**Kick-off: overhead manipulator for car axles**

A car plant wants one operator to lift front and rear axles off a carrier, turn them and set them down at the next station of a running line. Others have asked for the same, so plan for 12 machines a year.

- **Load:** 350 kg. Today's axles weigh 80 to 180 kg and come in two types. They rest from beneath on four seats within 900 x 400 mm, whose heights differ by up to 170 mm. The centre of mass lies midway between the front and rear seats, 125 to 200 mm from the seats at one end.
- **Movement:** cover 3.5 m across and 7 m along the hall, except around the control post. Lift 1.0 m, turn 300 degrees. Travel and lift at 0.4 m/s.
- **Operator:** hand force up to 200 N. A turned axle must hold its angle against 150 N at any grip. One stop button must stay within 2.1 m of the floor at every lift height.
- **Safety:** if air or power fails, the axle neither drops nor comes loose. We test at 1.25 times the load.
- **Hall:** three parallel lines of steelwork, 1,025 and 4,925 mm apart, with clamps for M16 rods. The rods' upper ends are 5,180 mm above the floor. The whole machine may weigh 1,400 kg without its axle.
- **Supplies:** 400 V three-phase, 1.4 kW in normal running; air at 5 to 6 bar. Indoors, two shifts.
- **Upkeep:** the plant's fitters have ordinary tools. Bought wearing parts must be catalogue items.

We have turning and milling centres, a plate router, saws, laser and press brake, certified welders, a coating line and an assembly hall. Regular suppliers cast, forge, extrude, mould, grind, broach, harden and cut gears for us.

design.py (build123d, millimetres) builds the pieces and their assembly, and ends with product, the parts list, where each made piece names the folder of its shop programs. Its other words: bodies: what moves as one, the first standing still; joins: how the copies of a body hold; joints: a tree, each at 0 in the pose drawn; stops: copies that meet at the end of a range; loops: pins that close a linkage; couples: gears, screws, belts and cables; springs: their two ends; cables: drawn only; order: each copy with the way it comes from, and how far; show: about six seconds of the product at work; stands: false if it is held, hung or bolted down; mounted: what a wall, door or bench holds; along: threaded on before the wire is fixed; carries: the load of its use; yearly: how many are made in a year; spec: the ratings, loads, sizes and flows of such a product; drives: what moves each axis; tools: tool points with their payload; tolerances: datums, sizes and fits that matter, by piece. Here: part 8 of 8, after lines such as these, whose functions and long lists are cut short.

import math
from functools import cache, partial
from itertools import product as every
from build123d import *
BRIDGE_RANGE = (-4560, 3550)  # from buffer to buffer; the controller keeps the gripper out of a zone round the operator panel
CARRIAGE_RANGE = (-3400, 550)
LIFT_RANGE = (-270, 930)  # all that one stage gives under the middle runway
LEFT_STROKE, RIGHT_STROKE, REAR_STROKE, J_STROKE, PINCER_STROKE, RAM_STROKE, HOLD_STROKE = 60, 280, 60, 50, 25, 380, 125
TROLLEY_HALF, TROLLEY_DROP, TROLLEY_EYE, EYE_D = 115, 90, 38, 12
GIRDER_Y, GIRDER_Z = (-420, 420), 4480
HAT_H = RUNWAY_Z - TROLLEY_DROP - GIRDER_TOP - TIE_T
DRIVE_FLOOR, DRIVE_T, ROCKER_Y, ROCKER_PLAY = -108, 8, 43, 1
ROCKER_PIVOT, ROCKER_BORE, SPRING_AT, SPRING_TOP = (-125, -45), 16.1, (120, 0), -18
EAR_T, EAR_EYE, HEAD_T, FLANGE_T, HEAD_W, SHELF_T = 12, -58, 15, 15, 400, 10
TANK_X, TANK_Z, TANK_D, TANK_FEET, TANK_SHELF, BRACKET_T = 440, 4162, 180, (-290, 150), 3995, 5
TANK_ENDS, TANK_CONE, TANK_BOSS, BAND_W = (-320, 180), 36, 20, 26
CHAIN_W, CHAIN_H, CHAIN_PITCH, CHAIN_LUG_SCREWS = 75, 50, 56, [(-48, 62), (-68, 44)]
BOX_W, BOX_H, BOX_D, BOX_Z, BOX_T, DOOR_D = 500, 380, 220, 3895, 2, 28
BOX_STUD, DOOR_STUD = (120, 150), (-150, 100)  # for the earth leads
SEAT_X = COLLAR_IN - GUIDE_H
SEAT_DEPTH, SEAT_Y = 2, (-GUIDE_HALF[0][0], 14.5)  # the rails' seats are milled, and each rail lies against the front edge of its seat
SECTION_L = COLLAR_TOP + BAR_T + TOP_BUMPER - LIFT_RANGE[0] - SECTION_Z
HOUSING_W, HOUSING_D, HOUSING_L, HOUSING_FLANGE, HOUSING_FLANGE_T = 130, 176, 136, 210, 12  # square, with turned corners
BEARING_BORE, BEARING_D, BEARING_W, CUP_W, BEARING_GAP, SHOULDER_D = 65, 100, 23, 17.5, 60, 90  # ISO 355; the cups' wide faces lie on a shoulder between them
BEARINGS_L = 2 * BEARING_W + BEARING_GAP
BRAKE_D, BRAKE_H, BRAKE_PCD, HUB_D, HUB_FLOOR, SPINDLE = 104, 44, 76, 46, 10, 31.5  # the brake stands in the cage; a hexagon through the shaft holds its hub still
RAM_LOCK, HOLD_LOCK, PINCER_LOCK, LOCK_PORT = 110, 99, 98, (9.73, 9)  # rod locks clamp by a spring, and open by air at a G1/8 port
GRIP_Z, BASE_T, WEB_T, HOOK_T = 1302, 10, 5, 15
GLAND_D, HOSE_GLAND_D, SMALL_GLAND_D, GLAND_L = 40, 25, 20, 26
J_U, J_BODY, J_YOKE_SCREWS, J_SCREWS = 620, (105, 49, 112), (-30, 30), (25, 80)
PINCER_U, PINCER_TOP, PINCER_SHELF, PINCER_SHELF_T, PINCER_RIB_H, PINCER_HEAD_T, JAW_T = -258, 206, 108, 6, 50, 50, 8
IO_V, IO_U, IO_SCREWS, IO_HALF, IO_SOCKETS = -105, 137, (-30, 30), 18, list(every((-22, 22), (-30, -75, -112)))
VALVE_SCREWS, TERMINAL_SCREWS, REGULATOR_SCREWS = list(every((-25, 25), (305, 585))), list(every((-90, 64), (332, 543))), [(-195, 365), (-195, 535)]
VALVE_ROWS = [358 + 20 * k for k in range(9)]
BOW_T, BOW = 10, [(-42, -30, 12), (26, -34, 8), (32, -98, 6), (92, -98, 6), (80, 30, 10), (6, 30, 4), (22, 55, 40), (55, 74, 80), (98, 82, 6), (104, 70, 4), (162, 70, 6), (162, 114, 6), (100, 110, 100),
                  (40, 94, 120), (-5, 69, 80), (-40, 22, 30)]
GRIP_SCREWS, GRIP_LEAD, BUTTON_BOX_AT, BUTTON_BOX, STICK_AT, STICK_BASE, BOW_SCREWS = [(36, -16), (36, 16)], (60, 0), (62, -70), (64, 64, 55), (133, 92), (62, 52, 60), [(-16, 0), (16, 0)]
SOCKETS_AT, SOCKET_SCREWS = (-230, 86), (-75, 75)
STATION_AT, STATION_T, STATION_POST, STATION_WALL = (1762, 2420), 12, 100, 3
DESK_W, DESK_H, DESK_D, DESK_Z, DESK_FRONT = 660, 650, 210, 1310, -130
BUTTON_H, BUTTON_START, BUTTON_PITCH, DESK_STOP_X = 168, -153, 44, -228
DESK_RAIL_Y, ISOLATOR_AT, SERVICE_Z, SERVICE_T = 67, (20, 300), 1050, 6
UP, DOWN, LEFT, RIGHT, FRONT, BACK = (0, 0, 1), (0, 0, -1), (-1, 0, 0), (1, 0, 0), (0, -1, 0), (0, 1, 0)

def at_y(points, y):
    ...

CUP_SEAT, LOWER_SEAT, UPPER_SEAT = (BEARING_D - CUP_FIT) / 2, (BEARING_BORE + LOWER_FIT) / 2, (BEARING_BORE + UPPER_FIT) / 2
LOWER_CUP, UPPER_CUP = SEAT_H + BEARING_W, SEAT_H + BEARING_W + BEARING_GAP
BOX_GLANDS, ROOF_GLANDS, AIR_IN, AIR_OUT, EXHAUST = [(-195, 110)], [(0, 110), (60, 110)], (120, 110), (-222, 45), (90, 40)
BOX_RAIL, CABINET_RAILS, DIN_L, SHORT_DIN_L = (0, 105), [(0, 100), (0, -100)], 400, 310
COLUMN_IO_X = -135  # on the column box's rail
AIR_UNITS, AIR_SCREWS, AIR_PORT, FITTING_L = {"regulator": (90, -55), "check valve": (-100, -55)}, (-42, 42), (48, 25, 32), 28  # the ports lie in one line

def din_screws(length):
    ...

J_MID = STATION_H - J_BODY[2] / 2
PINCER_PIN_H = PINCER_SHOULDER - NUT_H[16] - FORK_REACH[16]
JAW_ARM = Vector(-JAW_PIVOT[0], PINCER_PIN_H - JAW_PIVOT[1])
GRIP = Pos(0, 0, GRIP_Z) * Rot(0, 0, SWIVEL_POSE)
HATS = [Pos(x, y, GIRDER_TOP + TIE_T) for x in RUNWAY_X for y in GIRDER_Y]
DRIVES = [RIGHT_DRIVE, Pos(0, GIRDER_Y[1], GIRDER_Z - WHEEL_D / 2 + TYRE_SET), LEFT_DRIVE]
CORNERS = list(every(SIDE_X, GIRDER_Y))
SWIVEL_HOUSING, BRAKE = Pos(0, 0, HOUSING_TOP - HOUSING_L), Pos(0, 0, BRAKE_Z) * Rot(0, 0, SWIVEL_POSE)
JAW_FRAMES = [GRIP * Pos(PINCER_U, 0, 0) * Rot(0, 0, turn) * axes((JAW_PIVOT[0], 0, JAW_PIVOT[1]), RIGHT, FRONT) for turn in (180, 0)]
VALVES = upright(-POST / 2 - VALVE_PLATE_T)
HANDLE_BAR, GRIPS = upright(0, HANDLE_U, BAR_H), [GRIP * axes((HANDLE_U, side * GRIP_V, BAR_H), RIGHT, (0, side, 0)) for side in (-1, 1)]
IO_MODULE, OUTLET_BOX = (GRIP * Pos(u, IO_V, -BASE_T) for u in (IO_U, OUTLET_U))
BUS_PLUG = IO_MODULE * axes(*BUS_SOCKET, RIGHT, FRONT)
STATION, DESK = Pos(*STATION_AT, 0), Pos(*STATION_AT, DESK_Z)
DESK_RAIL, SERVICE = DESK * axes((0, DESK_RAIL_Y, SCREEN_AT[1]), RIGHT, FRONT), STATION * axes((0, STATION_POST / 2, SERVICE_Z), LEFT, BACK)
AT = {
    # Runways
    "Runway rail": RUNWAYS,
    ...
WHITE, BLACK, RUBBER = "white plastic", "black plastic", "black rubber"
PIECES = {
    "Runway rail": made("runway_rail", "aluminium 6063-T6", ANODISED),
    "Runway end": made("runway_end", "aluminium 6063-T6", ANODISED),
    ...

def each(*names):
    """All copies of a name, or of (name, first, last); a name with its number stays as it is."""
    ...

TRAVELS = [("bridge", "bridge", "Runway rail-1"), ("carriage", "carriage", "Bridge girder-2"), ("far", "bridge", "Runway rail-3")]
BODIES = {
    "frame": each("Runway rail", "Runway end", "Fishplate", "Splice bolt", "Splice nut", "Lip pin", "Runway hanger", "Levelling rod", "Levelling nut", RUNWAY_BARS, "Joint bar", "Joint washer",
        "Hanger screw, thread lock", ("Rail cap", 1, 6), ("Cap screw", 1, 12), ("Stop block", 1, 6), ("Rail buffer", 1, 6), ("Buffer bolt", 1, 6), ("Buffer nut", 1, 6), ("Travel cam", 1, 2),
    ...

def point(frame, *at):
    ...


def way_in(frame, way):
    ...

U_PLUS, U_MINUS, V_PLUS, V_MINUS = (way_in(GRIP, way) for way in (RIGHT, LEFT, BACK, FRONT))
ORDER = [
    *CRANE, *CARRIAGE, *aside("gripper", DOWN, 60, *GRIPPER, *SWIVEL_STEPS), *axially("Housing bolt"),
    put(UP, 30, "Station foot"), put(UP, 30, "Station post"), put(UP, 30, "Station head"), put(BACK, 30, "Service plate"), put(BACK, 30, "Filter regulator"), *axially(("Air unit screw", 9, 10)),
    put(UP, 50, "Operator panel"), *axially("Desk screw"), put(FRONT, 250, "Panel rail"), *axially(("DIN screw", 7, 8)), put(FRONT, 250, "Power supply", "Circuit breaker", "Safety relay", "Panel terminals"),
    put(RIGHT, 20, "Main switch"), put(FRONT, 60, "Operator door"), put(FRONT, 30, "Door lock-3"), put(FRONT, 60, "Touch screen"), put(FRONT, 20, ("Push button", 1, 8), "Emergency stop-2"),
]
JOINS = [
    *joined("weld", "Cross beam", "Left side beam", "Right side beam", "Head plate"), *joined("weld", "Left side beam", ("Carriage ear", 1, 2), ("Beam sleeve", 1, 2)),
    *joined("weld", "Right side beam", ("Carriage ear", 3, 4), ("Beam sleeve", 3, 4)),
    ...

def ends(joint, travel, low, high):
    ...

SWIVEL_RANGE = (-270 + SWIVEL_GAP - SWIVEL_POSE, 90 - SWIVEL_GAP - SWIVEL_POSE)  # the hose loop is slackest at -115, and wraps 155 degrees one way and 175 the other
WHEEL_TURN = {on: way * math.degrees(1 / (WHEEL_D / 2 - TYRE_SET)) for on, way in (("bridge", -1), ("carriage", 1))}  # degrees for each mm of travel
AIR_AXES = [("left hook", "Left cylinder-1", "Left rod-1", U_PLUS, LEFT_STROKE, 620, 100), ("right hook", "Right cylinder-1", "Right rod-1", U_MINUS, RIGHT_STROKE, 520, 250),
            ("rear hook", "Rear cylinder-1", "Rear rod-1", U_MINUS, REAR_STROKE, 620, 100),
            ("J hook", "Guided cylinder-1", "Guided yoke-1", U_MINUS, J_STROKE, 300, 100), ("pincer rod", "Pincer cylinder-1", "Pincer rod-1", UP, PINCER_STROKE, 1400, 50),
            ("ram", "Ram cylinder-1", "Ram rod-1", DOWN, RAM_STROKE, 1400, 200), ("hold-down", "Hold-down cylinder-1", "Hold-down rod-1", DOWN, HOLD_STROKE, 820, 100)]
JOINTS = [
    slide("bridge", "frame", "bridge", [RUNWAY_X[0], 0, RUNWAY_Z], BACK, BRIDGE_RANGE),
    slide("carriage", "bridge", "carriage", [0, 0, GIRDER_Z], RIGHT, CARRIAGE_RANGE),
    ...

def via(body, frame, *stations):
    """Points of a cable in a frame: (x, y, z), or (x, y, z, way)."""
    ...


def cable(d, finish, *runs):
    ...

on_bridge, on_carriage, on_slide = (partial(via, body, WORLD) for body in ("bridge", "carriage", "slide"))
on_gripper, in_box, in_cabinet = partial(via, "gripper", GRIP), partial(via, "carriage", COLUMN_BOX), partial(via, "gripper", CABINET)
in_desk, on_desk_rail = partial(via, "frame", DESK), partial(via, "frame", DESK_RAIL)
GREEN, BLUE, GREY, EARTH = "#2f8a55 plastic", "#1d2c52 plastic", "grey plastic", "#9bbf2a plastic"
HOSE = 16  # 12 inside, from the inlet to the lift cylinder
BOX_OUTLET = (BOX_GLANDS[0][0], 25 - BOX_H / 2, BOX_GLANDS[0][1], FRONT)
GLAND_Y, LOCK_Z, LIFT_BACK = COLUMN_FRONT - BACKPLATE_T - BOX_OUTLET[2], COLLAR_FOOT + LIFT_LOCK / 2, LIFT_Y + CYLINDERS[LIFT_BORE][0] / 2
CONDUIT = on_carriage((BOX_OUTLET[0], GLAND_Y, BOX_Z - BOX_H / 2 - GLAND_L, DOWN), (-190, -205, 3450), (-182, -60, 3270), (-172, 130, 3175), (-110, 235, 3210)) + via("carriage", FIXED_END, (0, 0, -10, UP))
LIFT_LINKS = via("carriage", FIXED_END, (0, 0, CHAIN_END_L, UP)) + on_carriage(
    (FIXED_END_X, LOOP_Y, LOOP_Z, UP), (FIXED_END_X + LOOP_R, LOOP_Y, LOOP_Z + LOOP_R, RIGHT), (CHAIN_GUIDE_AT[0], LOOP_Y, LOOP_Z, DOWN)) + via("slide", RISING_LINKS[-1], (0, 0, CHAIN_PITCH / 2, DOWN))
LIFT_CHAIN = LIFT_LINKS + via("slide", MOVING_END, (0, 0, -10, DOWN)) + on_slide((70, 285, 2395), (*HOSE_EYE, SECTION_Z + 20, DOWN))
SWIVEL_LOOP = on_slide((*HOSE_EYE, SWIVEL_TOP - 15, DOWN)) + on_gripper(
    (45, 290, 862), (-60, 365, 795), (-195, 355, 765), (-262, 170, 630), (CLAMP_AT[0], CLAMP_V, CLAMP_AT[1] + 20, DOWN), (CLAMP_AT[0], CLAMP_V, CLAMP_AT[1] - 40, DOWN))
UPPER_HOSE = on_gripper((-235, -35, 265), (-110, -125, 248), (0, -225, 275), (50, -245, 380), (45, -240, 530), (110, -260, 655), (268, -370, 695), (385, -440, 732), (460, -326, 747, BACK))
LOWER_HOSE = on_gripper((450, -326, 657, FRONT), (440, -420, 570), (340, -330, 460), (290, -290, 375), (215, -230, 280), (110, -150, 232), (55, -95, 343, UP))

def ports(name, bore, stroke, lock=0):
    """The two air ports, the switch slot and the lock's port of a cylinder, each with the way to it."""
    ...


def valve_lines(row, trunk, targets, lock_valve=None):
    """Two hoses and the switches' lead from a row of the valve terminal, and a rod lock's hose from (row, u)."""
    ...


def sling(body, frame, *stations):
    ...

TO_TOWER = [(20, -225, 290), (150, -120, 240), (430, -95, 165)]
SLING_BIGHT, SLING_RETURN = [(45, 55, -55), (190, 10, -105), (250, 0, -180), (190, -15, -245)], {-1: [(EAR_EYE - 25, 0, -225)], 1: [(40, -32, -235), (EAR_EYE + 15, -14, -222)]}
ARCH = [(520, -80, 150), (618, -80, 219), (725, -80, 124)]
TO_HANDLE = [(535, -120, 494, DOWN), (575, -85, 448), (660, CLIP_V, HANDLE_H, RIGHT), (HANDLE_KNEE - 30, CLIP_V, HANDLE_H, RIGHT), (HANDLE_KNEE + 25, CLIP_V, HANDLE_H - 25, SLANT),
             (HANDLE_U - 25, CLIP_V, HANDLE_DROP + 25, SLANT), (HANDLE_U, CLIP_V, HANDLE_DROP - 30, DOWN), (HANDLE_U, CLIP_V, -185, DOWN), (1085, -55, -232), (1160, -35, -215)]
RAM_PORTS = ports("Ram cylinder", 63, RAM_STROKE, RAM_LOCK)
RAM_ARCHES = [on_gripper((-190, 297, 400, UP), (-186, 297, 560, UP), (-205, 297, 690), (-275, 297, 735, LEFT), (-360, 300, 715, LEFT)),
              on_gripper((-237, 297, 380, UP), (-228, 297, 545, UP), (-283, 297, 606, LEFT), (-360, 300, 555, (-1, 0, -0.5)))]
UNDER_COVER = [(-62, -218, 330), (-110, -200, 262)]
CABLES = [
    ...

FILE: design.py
    cable(HOSE, BLUE, on_carriage((TANK_X, TANK_ENDS[1] + TANK_CONE + TANK_BOSS, TANK_Z, BACK), (350, 320, 4160), (245, 220, 4165), (238, -120, 4200), (250, -265, 4262), (232, -298, 4322), (180, -300, 4333, LEFT))),
    cable(HOSE, BLUE, on_carriage((148, -300, 4235, DOWN), (134, -264, 4174), (120, GLAND_Y, 4113, DOWN)),
          in_box((120, 178, 110, FRONT), (185, 95, 95), (226, 25, 60, FRONT), (166, -30, 40, LEFT))),
    cable(HOSE, BLUE, in_box((14, -30, 40, LEFT), (-24, -30, 40, LEFT))),
    cable(HOSE, BLUE, in_box((EXHAUST[0], -133, EXHAUST[1], FRONT), (EXHAUST[0], 15 - BOX_H / 2, EXHAUST[1], FRONT))),
    cable(HOSE, BLACK, in_box((-176, -30, 40, LEFT), (AIR_OUT[0] - 2, -88, 44, FRONT), *[(AIR_OUT[0], -BOX_H / 2 - y, AIR_OUT[1], FRONT) for y in (-10, GLAND_L)]),
          on_carriage((-205, -135, 3480), (-185, 20, 3360), (-180, 260, 3330), (-130, 395, 3370), (-25, 385, 3420)), via("carriage", AT["Burst valve"][0], (0, 0, 50, DOWN))),
    cable(6, BLUE, in_box((122, -95, 28, RIGHT), (150, -125, 70), (40, -160, 100), (-70, -160, 70), (-100, -118, 40, BACK))),  # pilot air
    cable(6, BLUE, in_box((-124, -90, 20, FRONT), (-175, -125, 85), BOX_OUTLET), CONDUIT[:-1], on_carriage((-55, 295, 3275), (-4, 275, LOCK_Z), (-4, LIFT_BACK, LOCK_Z, FRONT))),
    cable(5, BLACK, in_box((-20, 95, 56, UP), (-100, 10, 130), BOX_OUTLET), CONDUIT[:-1], on_carriage((-45, 290, 3270), (6, 275, LOCK_Z), (6, LIFT_BACK, LOCK_Z, FRONT))),
    cable(6, BLUE, in_box((-124, -90, 46, FRONT), (-170, -125, 90), BOX_OUTLET), CONDUIT, LIFT_CHAIN, SWIVEL_LOOP,
          on_gripper((-268, 20, 355), (-200, 70, 400), (-120, 110, 570), (-25, 115, 665)), via("gripper", BRAKE, (0, BRAKE_D / 2 + 12, BRAKE_H / 2, FRONT))),
    *[cable(5, GREY, in_box((x, 95, 56, UP), ((x + to) / 2, 10, z + 45), (to, -55, z, DOWN))) for x, to, z in ((100, 90, 84), (20, -100, 70))],
    cable(4, EARTH, in_box((110, 115, 56, UP), (180, 120, 135), (BOX_W / 2 - 12, *BOX_STUD, RIGHT))),
    cable(4, EARTH, in_box((BOX_W / 2 - 12, *BOX_STUD, LEFT), (205, 20, 165), (170, -100, 170), (140, 20, 170), (-DOOR_STUD[0], DOOR_STUD[1], BOX_D - 12, UP))),
    cable(CHAIN_H, BLACK, LIFT_LINKS),
    cable(34, BLACK, CONDUIT, LIFT_CHAIN, SWIVEL_LOOP, UPPER_HOSE),
    cable(12, BLACK, in_box((50, 95, 56, UP), (-70, 0, 140), BOX_OUTLET), CONDUIT, LIFT_CHAIN, SWIVEL_LOOP, UPPER_HOSE, in_cabinet((-200, -25, 125, RIGHT), (-30, -60, 130), (20, -100, 56, DOWN))),
    cable(9, GREEN, in_box((COLUMN_IO_X, 85, 78, UP), (-155, 25, 130), BOX_OUTLET), CONDUIT, LIFT_CHAIN, SWIVEL_LOOP, UPPER_HOSE, in_cabinet((-200, -25, 125, RIGHT), (-145, 30, 145, BACK), (-145, 85, 93, DOWN))),
    cable(7, GREY, in_box((COLUMN_IO_X + 22, 105, 78, UP), (-73, 105, 112, RIGHT), (-33, 105, 56, DOWN))),
    cable(10, BLUE, in_box((122, -78, 48, RIGHT), (170, -105, 90), (80, -140, 140), (-120, -105, 130), BOX_OUTLET), CONDUIT, LIFT_CHAIN, SWIVEL_LOOP, on_gripper((-275, -30, 290), (-225, -72, 262), (-195, -77, 335, UP))),
    cable(10, BLUE, on_gripper((-147, -77, 390, RIGHT), (-105, -80, 390, RIGHT))),
    cable(8, BLUE, on_gripper((-243, -77, 390, LEFT), (-266, -77, 418, UP), (-266, -77, 532, UP), (-243, -77, 560, RIGHT))),
    cable(8, BLUE, on_gripper((-147, -77, 560, RIGHT), (-95, -88, 566), (-62, -92, 533, DOWN))),
    *[cable(4, GREY, via("gripper", VALVES, (u, h, 56, UP), (u + 40, (h + to) / 2, 80), (-105, to, 42, RIGHT))) for (u, h), to in zip(REGULATOR_SCREWS, (420, 500))],
    cable(34, BLACK, LOWER_HOSE),
    cable(10, GREEN, in_cabinet((0, -100, 56, UP), (-100, -110, 145), (-240, -115, 115, LEFT)), LOWER_HOSE),
    cable(6, GREEN, via("gripper", VALVES, (48, VALVE_ROWS[8], 105, UP)), on_gripper((70, -205, 440), (60, -260, 200), (75, -275, 0), (80, -200, -80)), via("gripper", BUS_PLUG, (-34, 0, 28, RIGHT))),
    cable(5, BLACK, via("gripper", IO_MODULE, (*at_y(IO_SOCKETS, -IO_HALF)[2], FRONT)), on_gripper((90, -175, -140), (55, -100, -170), (110, 40, -190)), via("rear hook", AT["Part sensor"][0], (56, -97, 8, LEFT))),
    cable(5, BLACK, via("gripper", IO_MODULE, (30, 0, -130, DOWN), (55, 0, -172)), via("gripper", OUTLET_BOX, (0, 0, -145, UP))),
    *[cable(5, GREY, in_cabinet((x, -90, 56, UP), ((x + to) / 2, (y - 90) / 2, z + 50), (to, y, z, DOWN))) for x, to, y, z in ((-20, -125, -90, 98), (-40, -110, 90, 93), (60, 67, 90, 83))],
    cable(6, GREY, in_cabinet((*SOCKETS_AT, 12, UP), (-200, 40, 90), (-70, -40, 110), (-55, -90, 56, DOWN))),
    cable(12, BLACK, in_cabinet((-75, 90, 93, UP), (-80, -20, 175), (-120, -236, 200, FRONT)), on_gripper(*TO_HANDLE, (1190, 0, -135, UP))),
    *[cable(6, BLACK, on_gripper((1204 + 10 * k, -20, -135, DOWN), *bow), via("gripper", GRIPS[0], (*at, -BOW_T - 12, UP), (*at, 0, UP)))
      for k, (at, bow) in enumerate(((GRIP_LEAD, [(1160, -60, -240)]), (BUTTON_BOX_AT, [(1170, -55, -290)]), (STICK_AT, [(1200, -60, -172)])))],
    cable(6, BLACK, on_gripper((1204, 20, -135, DOWN), (1160, 60, -240)), via("gripper", GRIPS[1], (*GRIP_LEAD, 0, UP))),
    *valve_lines(0, [(-40, -240, 290), (30, -230, 170)], ports("Right cylinder", 40, RIGHT_STROKE)),
    *valve_lines(1, [*UNDER_COVER, (-240, -215, 278)], ports("Left cylinder", 40, LEFT_STROKE)),
    *valve_lines(2, [*UNDER_COVER, (-170, -100, 250), (-175, 40, 250), (-245, 115, 235)], ports("Pincer cylinder", 63, PINCER_STROKE, PINCER_LOCK), (7, -82)),
    *valve_lines(3, [*TO_TOWER, *ARCH, (725, -85, -60)], [on_gripper((J_U + u, -65, J_MID + h + 10), (J_U + u, -J_BODY[1] / 2, J_MID + h, BACK)) for u, h in ((25, 40), (80, 40), (50, 25))]),
    *valve_lines(4, [*TO_TOWER, (505, -90, 40), (535, -110, -150), (565, -100, -235)], ports("Hold-down cylinder", 50, HOLD_STROKE, HOLD_LOCK), (7, -30)),
    *valve_lines(5, [*UNDER_COVER, (-195, -100, 258), (-215, 90, 270), (-215, 260, 300)],
                 [RAM_PORTS[0], RAM_ARCHES[0] + RAM_PORTS[1], RAM_ARCHES[1] + RAM_PORTS[2], RAM_PORTS[3]], (8, -82)),
    *valve_lines(6, [(90, -200, 380), (150, -60, 300), (170, 110, 260)], ports("Rear cylinder", 40, REAR_STROKE)),
    cable(30, BLACK, on_gripper((508, -85, -40, UP), *ARCH, (728, -85, 20, DOWN))),  # corrugated sleeves
    cable(56, BLACK, SWIVEL_LOOP),
    *[cable(16, BLACK, arch) for arch in RAM_ARCHES],
    cable(52, BLACK, on_gripper((345, -335, 465, (-0.7, 0.4, -0.8))), LOWER_HOSE[3:5], on_gripper((130, -165, 235, (-1, 0.8, -0.3)))),
    # Mains in and out, control cable, bus and air go from the post to the inlet through the hall's ducts, which aren't drawn
    cable(12, BLACK, via("frame", STATION, (-8, -8, 0, UP), (-8, -8, DESK_Z + 30, UP)), in_desk((200, 10, 200), (DESK_W / 2 - 14, *ISOLATOR_AT, RIGHT))),
    cable(12, BLACK, in_desk((DESK_W / 2 - 14, *ISOLATOR_AT, LEFT), (100, -50, 320)), on_desk_rail((-28, -37, 47, DOWN))),
    *[cable(d, finish, via("frame", STATION, (x, y, 0, UP), (x, y, DESK_Z + 30, UP)), in_desk((to / 2, -45, 300)), on_desk_rail((to, -29, 31, DOWN)))
      for d, finish, x, y, to in ((14, BLACK, 8, -8, 72), (12, BLACK, 8, 8, 97), (9, GREEN, -8, 8, 122))],
    cable(4, EARTH, on_desk_rail((127, 29, 31, UP), (140, 45, 60), (din_screws(SHORT_DIN_L)[1] + 8, 0, 1, DOWN))),  # earths the rail and the panel
    cable(4, EARTH, on_desk_rail((122, 29, 31, UP), (0, 110, 90), (-250, 60, 120), (-280, -40, 140), (-250, -60, DESK_RAIL_Y - DESK_FRONT - BOX_T, UP))),  # and the door
    *[cable(5, GREY, on_desk_rail((*start, UP), ((start[0] + end[0]) / 2, 75, 120), (*end, DOWN)))
      for start, end in (((-46, 37, 47), (-100, 51, 81)), ((-10, 37, 47), (72, 29, 31)), ((-85, 51, 81), (92, 29, 31)), ((35, 41, 75), (102, 29, 31)))],
    *[cable(5, GREY, on_desk_rail((112, -29, 31, UP)), in_desk((x / 2 + 60, -60, z - 50), (x, y, z, FRONT))) for x, y, z in ((100, DESK_FRONT + 50, 400), (DESK_STOP_X, DESK_FRONT + 12, BUTTON_H), (BUTTON_START, DESK_FRONT + 12, BUTTON_H))],
    *[cable(HOSE, BLUE, via("frame", SERVICE, (side * (AIR_PORT[0] + FITTING_L), AIR_PORT[1], SERVICE_T + AIR_PORT[2], (side, 0, 0)), (side * 128, -35, 40, FRONT), (side * 18, -300, 30, FRONT), (side * 18, STATION_T - SERVICE_Z, 30, FRONT))) for side in (-1, 1)],
    # Endless safety ropes through each trolley's eye, and the carriage's ear or the hat
    *[sling("carriage", Pos(x, y, GIRDER_Z), (0, 0, -TROLLEY_EYE, BACK), *[(side * u, v, h) for u, v, h in SLING_BIGHT], *SLING_RETURN[side], (EAR_EYE, 0, -176, UP), (EAR_EYE, -20, -110), (-25, -50, -55))
      for (x, y), side in zip(CORNERS, (-1, -1, 1, 1))],
    *[sling("bridge", at, (0, 0, HAT_H + TROLLEY_DROP - TROLLEY_EYE, RIGHT), (60, 0, 120), (88, 0, 80, DOWN), (50, 0, HAT_H / 2, LEFT), (-50, 0, HAT_H / 2, LEFT), (-88, 0, 80, UP), (-60, 0, 120)) for at in HATS],
]

product = {
    "name": "Overhead telescopic axle manipulator",
    "yearly": 12,
    "pieces": PIECES,
    "bodies": BODIES,
    "joins": JOINS,
    "joints": JOINTS,
    "stops": [
        *ends("bridge", BRIDGE_RANGE, ["Bridge trolley-1", "Rail buffer-1"], ["Bridge trolley-2", "Rail buffer-2"]),
        *ends("carriage", CARRIAGE_RANGE, ["Carriage trolley-1", "Rail buffer-9"], ["Carriage trolley-2", "Rail buffer-10"]),
        *ends("lift", LIFT_RANGE, ["Top bumper-5", "Column bar-1"], ["Foot bumper-1", "Collar floor-1"]),
        *ends("swivel", SWIVEL_RANGE, ["Stop pin-1", "Stop tongue-1"], ["Stop pin-1", "Stop tongue-1"]),
        *[stop for name, cylinder, rod, _, stroke, _, _ in AIR_AXES for stop in ends(name, (0, stroke), [rod, cylinder], [rod, cylinder])],
    ],
    "loops": [{"between": [name, "pincer rod"], "type": "slot", "at": point(GRIP, PINCER_U, 0, PINCER_PIN_H), "axis": V_PLUS, "along": way_in(at, JAW_ARM.normalized())}
              for name, at in zip(("left jaw", "right jaw"), JAW_FRAMES)],
    "couples": [{"follows": f"{name} wheel", "drive": on, "ratio": WHEEL_TURN[on], "between": [f"Drive wheel-{k}", rail], "friction": True} for k, (name, on, rail) in enumerate(TRAVELS, 1)],
    "springs": [{"copy": f"Drive spring-{k}", "from": [on, point(at, *SPRING_AT, DRIVE_FLOOR + DRIVE_T)], "to": [f"{name} rocker", point(at, *SPRING_AT, SPRING_TOP)]}
                for k, ((name, on, _), at) in enumerate(zip(TRAVELS, DRIVES), 1)],
    "drives": [
        *[{"joint": "bridge", "by": [f"Gearmotor-{k}", f"Gearmotor shaft-{k}"], "rated": 490, "peak": 560, "speed": 600, "brake": True} for k in (1, 3)],  # one at each end; at the peak a wheel slips
        {"joint": "carriage", "by": ["Gearmotor-2", "Gearmotor shaft-2"], "rated": 490, "peak": 560, "speed": 500, "brake": True},
        {"joint": "lift", "by": ["Lift cylinder-1", "Lift rod-1"], "rated": 6900, "peak": 8300, "speed": 500, "brake": True},  # at 5 and at 6 bar, less 5% for the seals
        *[{"joint": name, "by": [cylinder, rod], "rated": force, "peak": 1.2 * force, "speed": speed} for name, cylinder, rod, _, _, force, speed in AIR_AXES],
    ],
    "tools": [{"on": "Base plate-1", "at": point(GRIP, 60, 0, -BASE_T), "payload_kg": 350}],

    "tolerances": {
        "Sliding section": {"general": "ISO 2768-mK", "datums": [[-SEAT_X, 8, SECTION_L / 2], [-SEAT_X - SEAT_DEPTH / 2, SEAT_Y[0], SECTION_L / 2]], "features": [{"at": [SEAT_X, 8, SECTION_L / 2], "place": 0.025}]},
        "Swivel housing": {"general": "ISO 2768-mK", "datums": [[0, 58, HOUSING_L], [CUP_SEAT, 0, UPPER_CUP + CUP_W / 2]],
                           "features": [{"at": [CUP_SEAT, 0, z], "size": "JS7", "ra": 1.6} for z in (LOWER_CUP - CUP_W / 2, UPPER_CUP + CUP_W / 2)]},
        "Swivel shaft": {"general": "ISO 2768-mK", "datums": [[36, 0, 0], [LOWER_SEAT, 0, BEARING_W / 2]],
                         "features": [{"at": [r, 0, z], "size": "js6", "ra": 0.8} for r, z in ((LOWER_SEAT, BEARING_W / 2), (UPPER_SEAT, BEARINGS_L - BEARING_W / 2))]},
    },
    # The load's centre lies at least 125 inside the four seats: at most 1,720 N on the rear hook, 1,360 on the left one, 940 on the right or the J hook
    "carries": [{"on": ["Left pad-1", "Right pad-1", "Rear pad-1", "J pad-1"], "newtons": 3430}],
    "cables": CABLES,
    "order": ORDER,
    "show": [
        {"move": {"bridge": -1200, "carriage": -1500, "swivel": -105}, "seconds": 1.6},
        {"move": {"lift": -250}, "seconds": 0.6},
        {"move": {"left hook": LEFT_STROKE, "right hook": RIGHT_STROKE, "rear hook": REAR_STROKE, "J hook": J_STROKE}, "seconds": 0.6},
        {"move": {"pincer rod": PINCER_STROKE, "hold-down": 80, "ram": 200}, "seconds": 0.5},
        {"move": {"lift": 700}, "seconds": 1.2},
        {"move": {"bridge": 2100, "carriage": -600, "swivel": 45}, "seconds": 1.8},
        {"move": {"lift": 0}, "seconds": 0.8},
        {"move": {"left hook": 0, "right hook": 0, "rear hook": 0, "J hook": 0, "pincer rod": 0, "hold-down": 0, "ram": 0}, "seconds": 0.6},
    ],
    "stands": False,
    "mounted": each("Levelling rod", "Station foot"),
    "spec": {"grams": 1050000, "volts": 400, "watts": 1400},  # an estimate: 620 kg that travel, 380 kg of runways, hangers and trough, 50 kg of panel and post
}
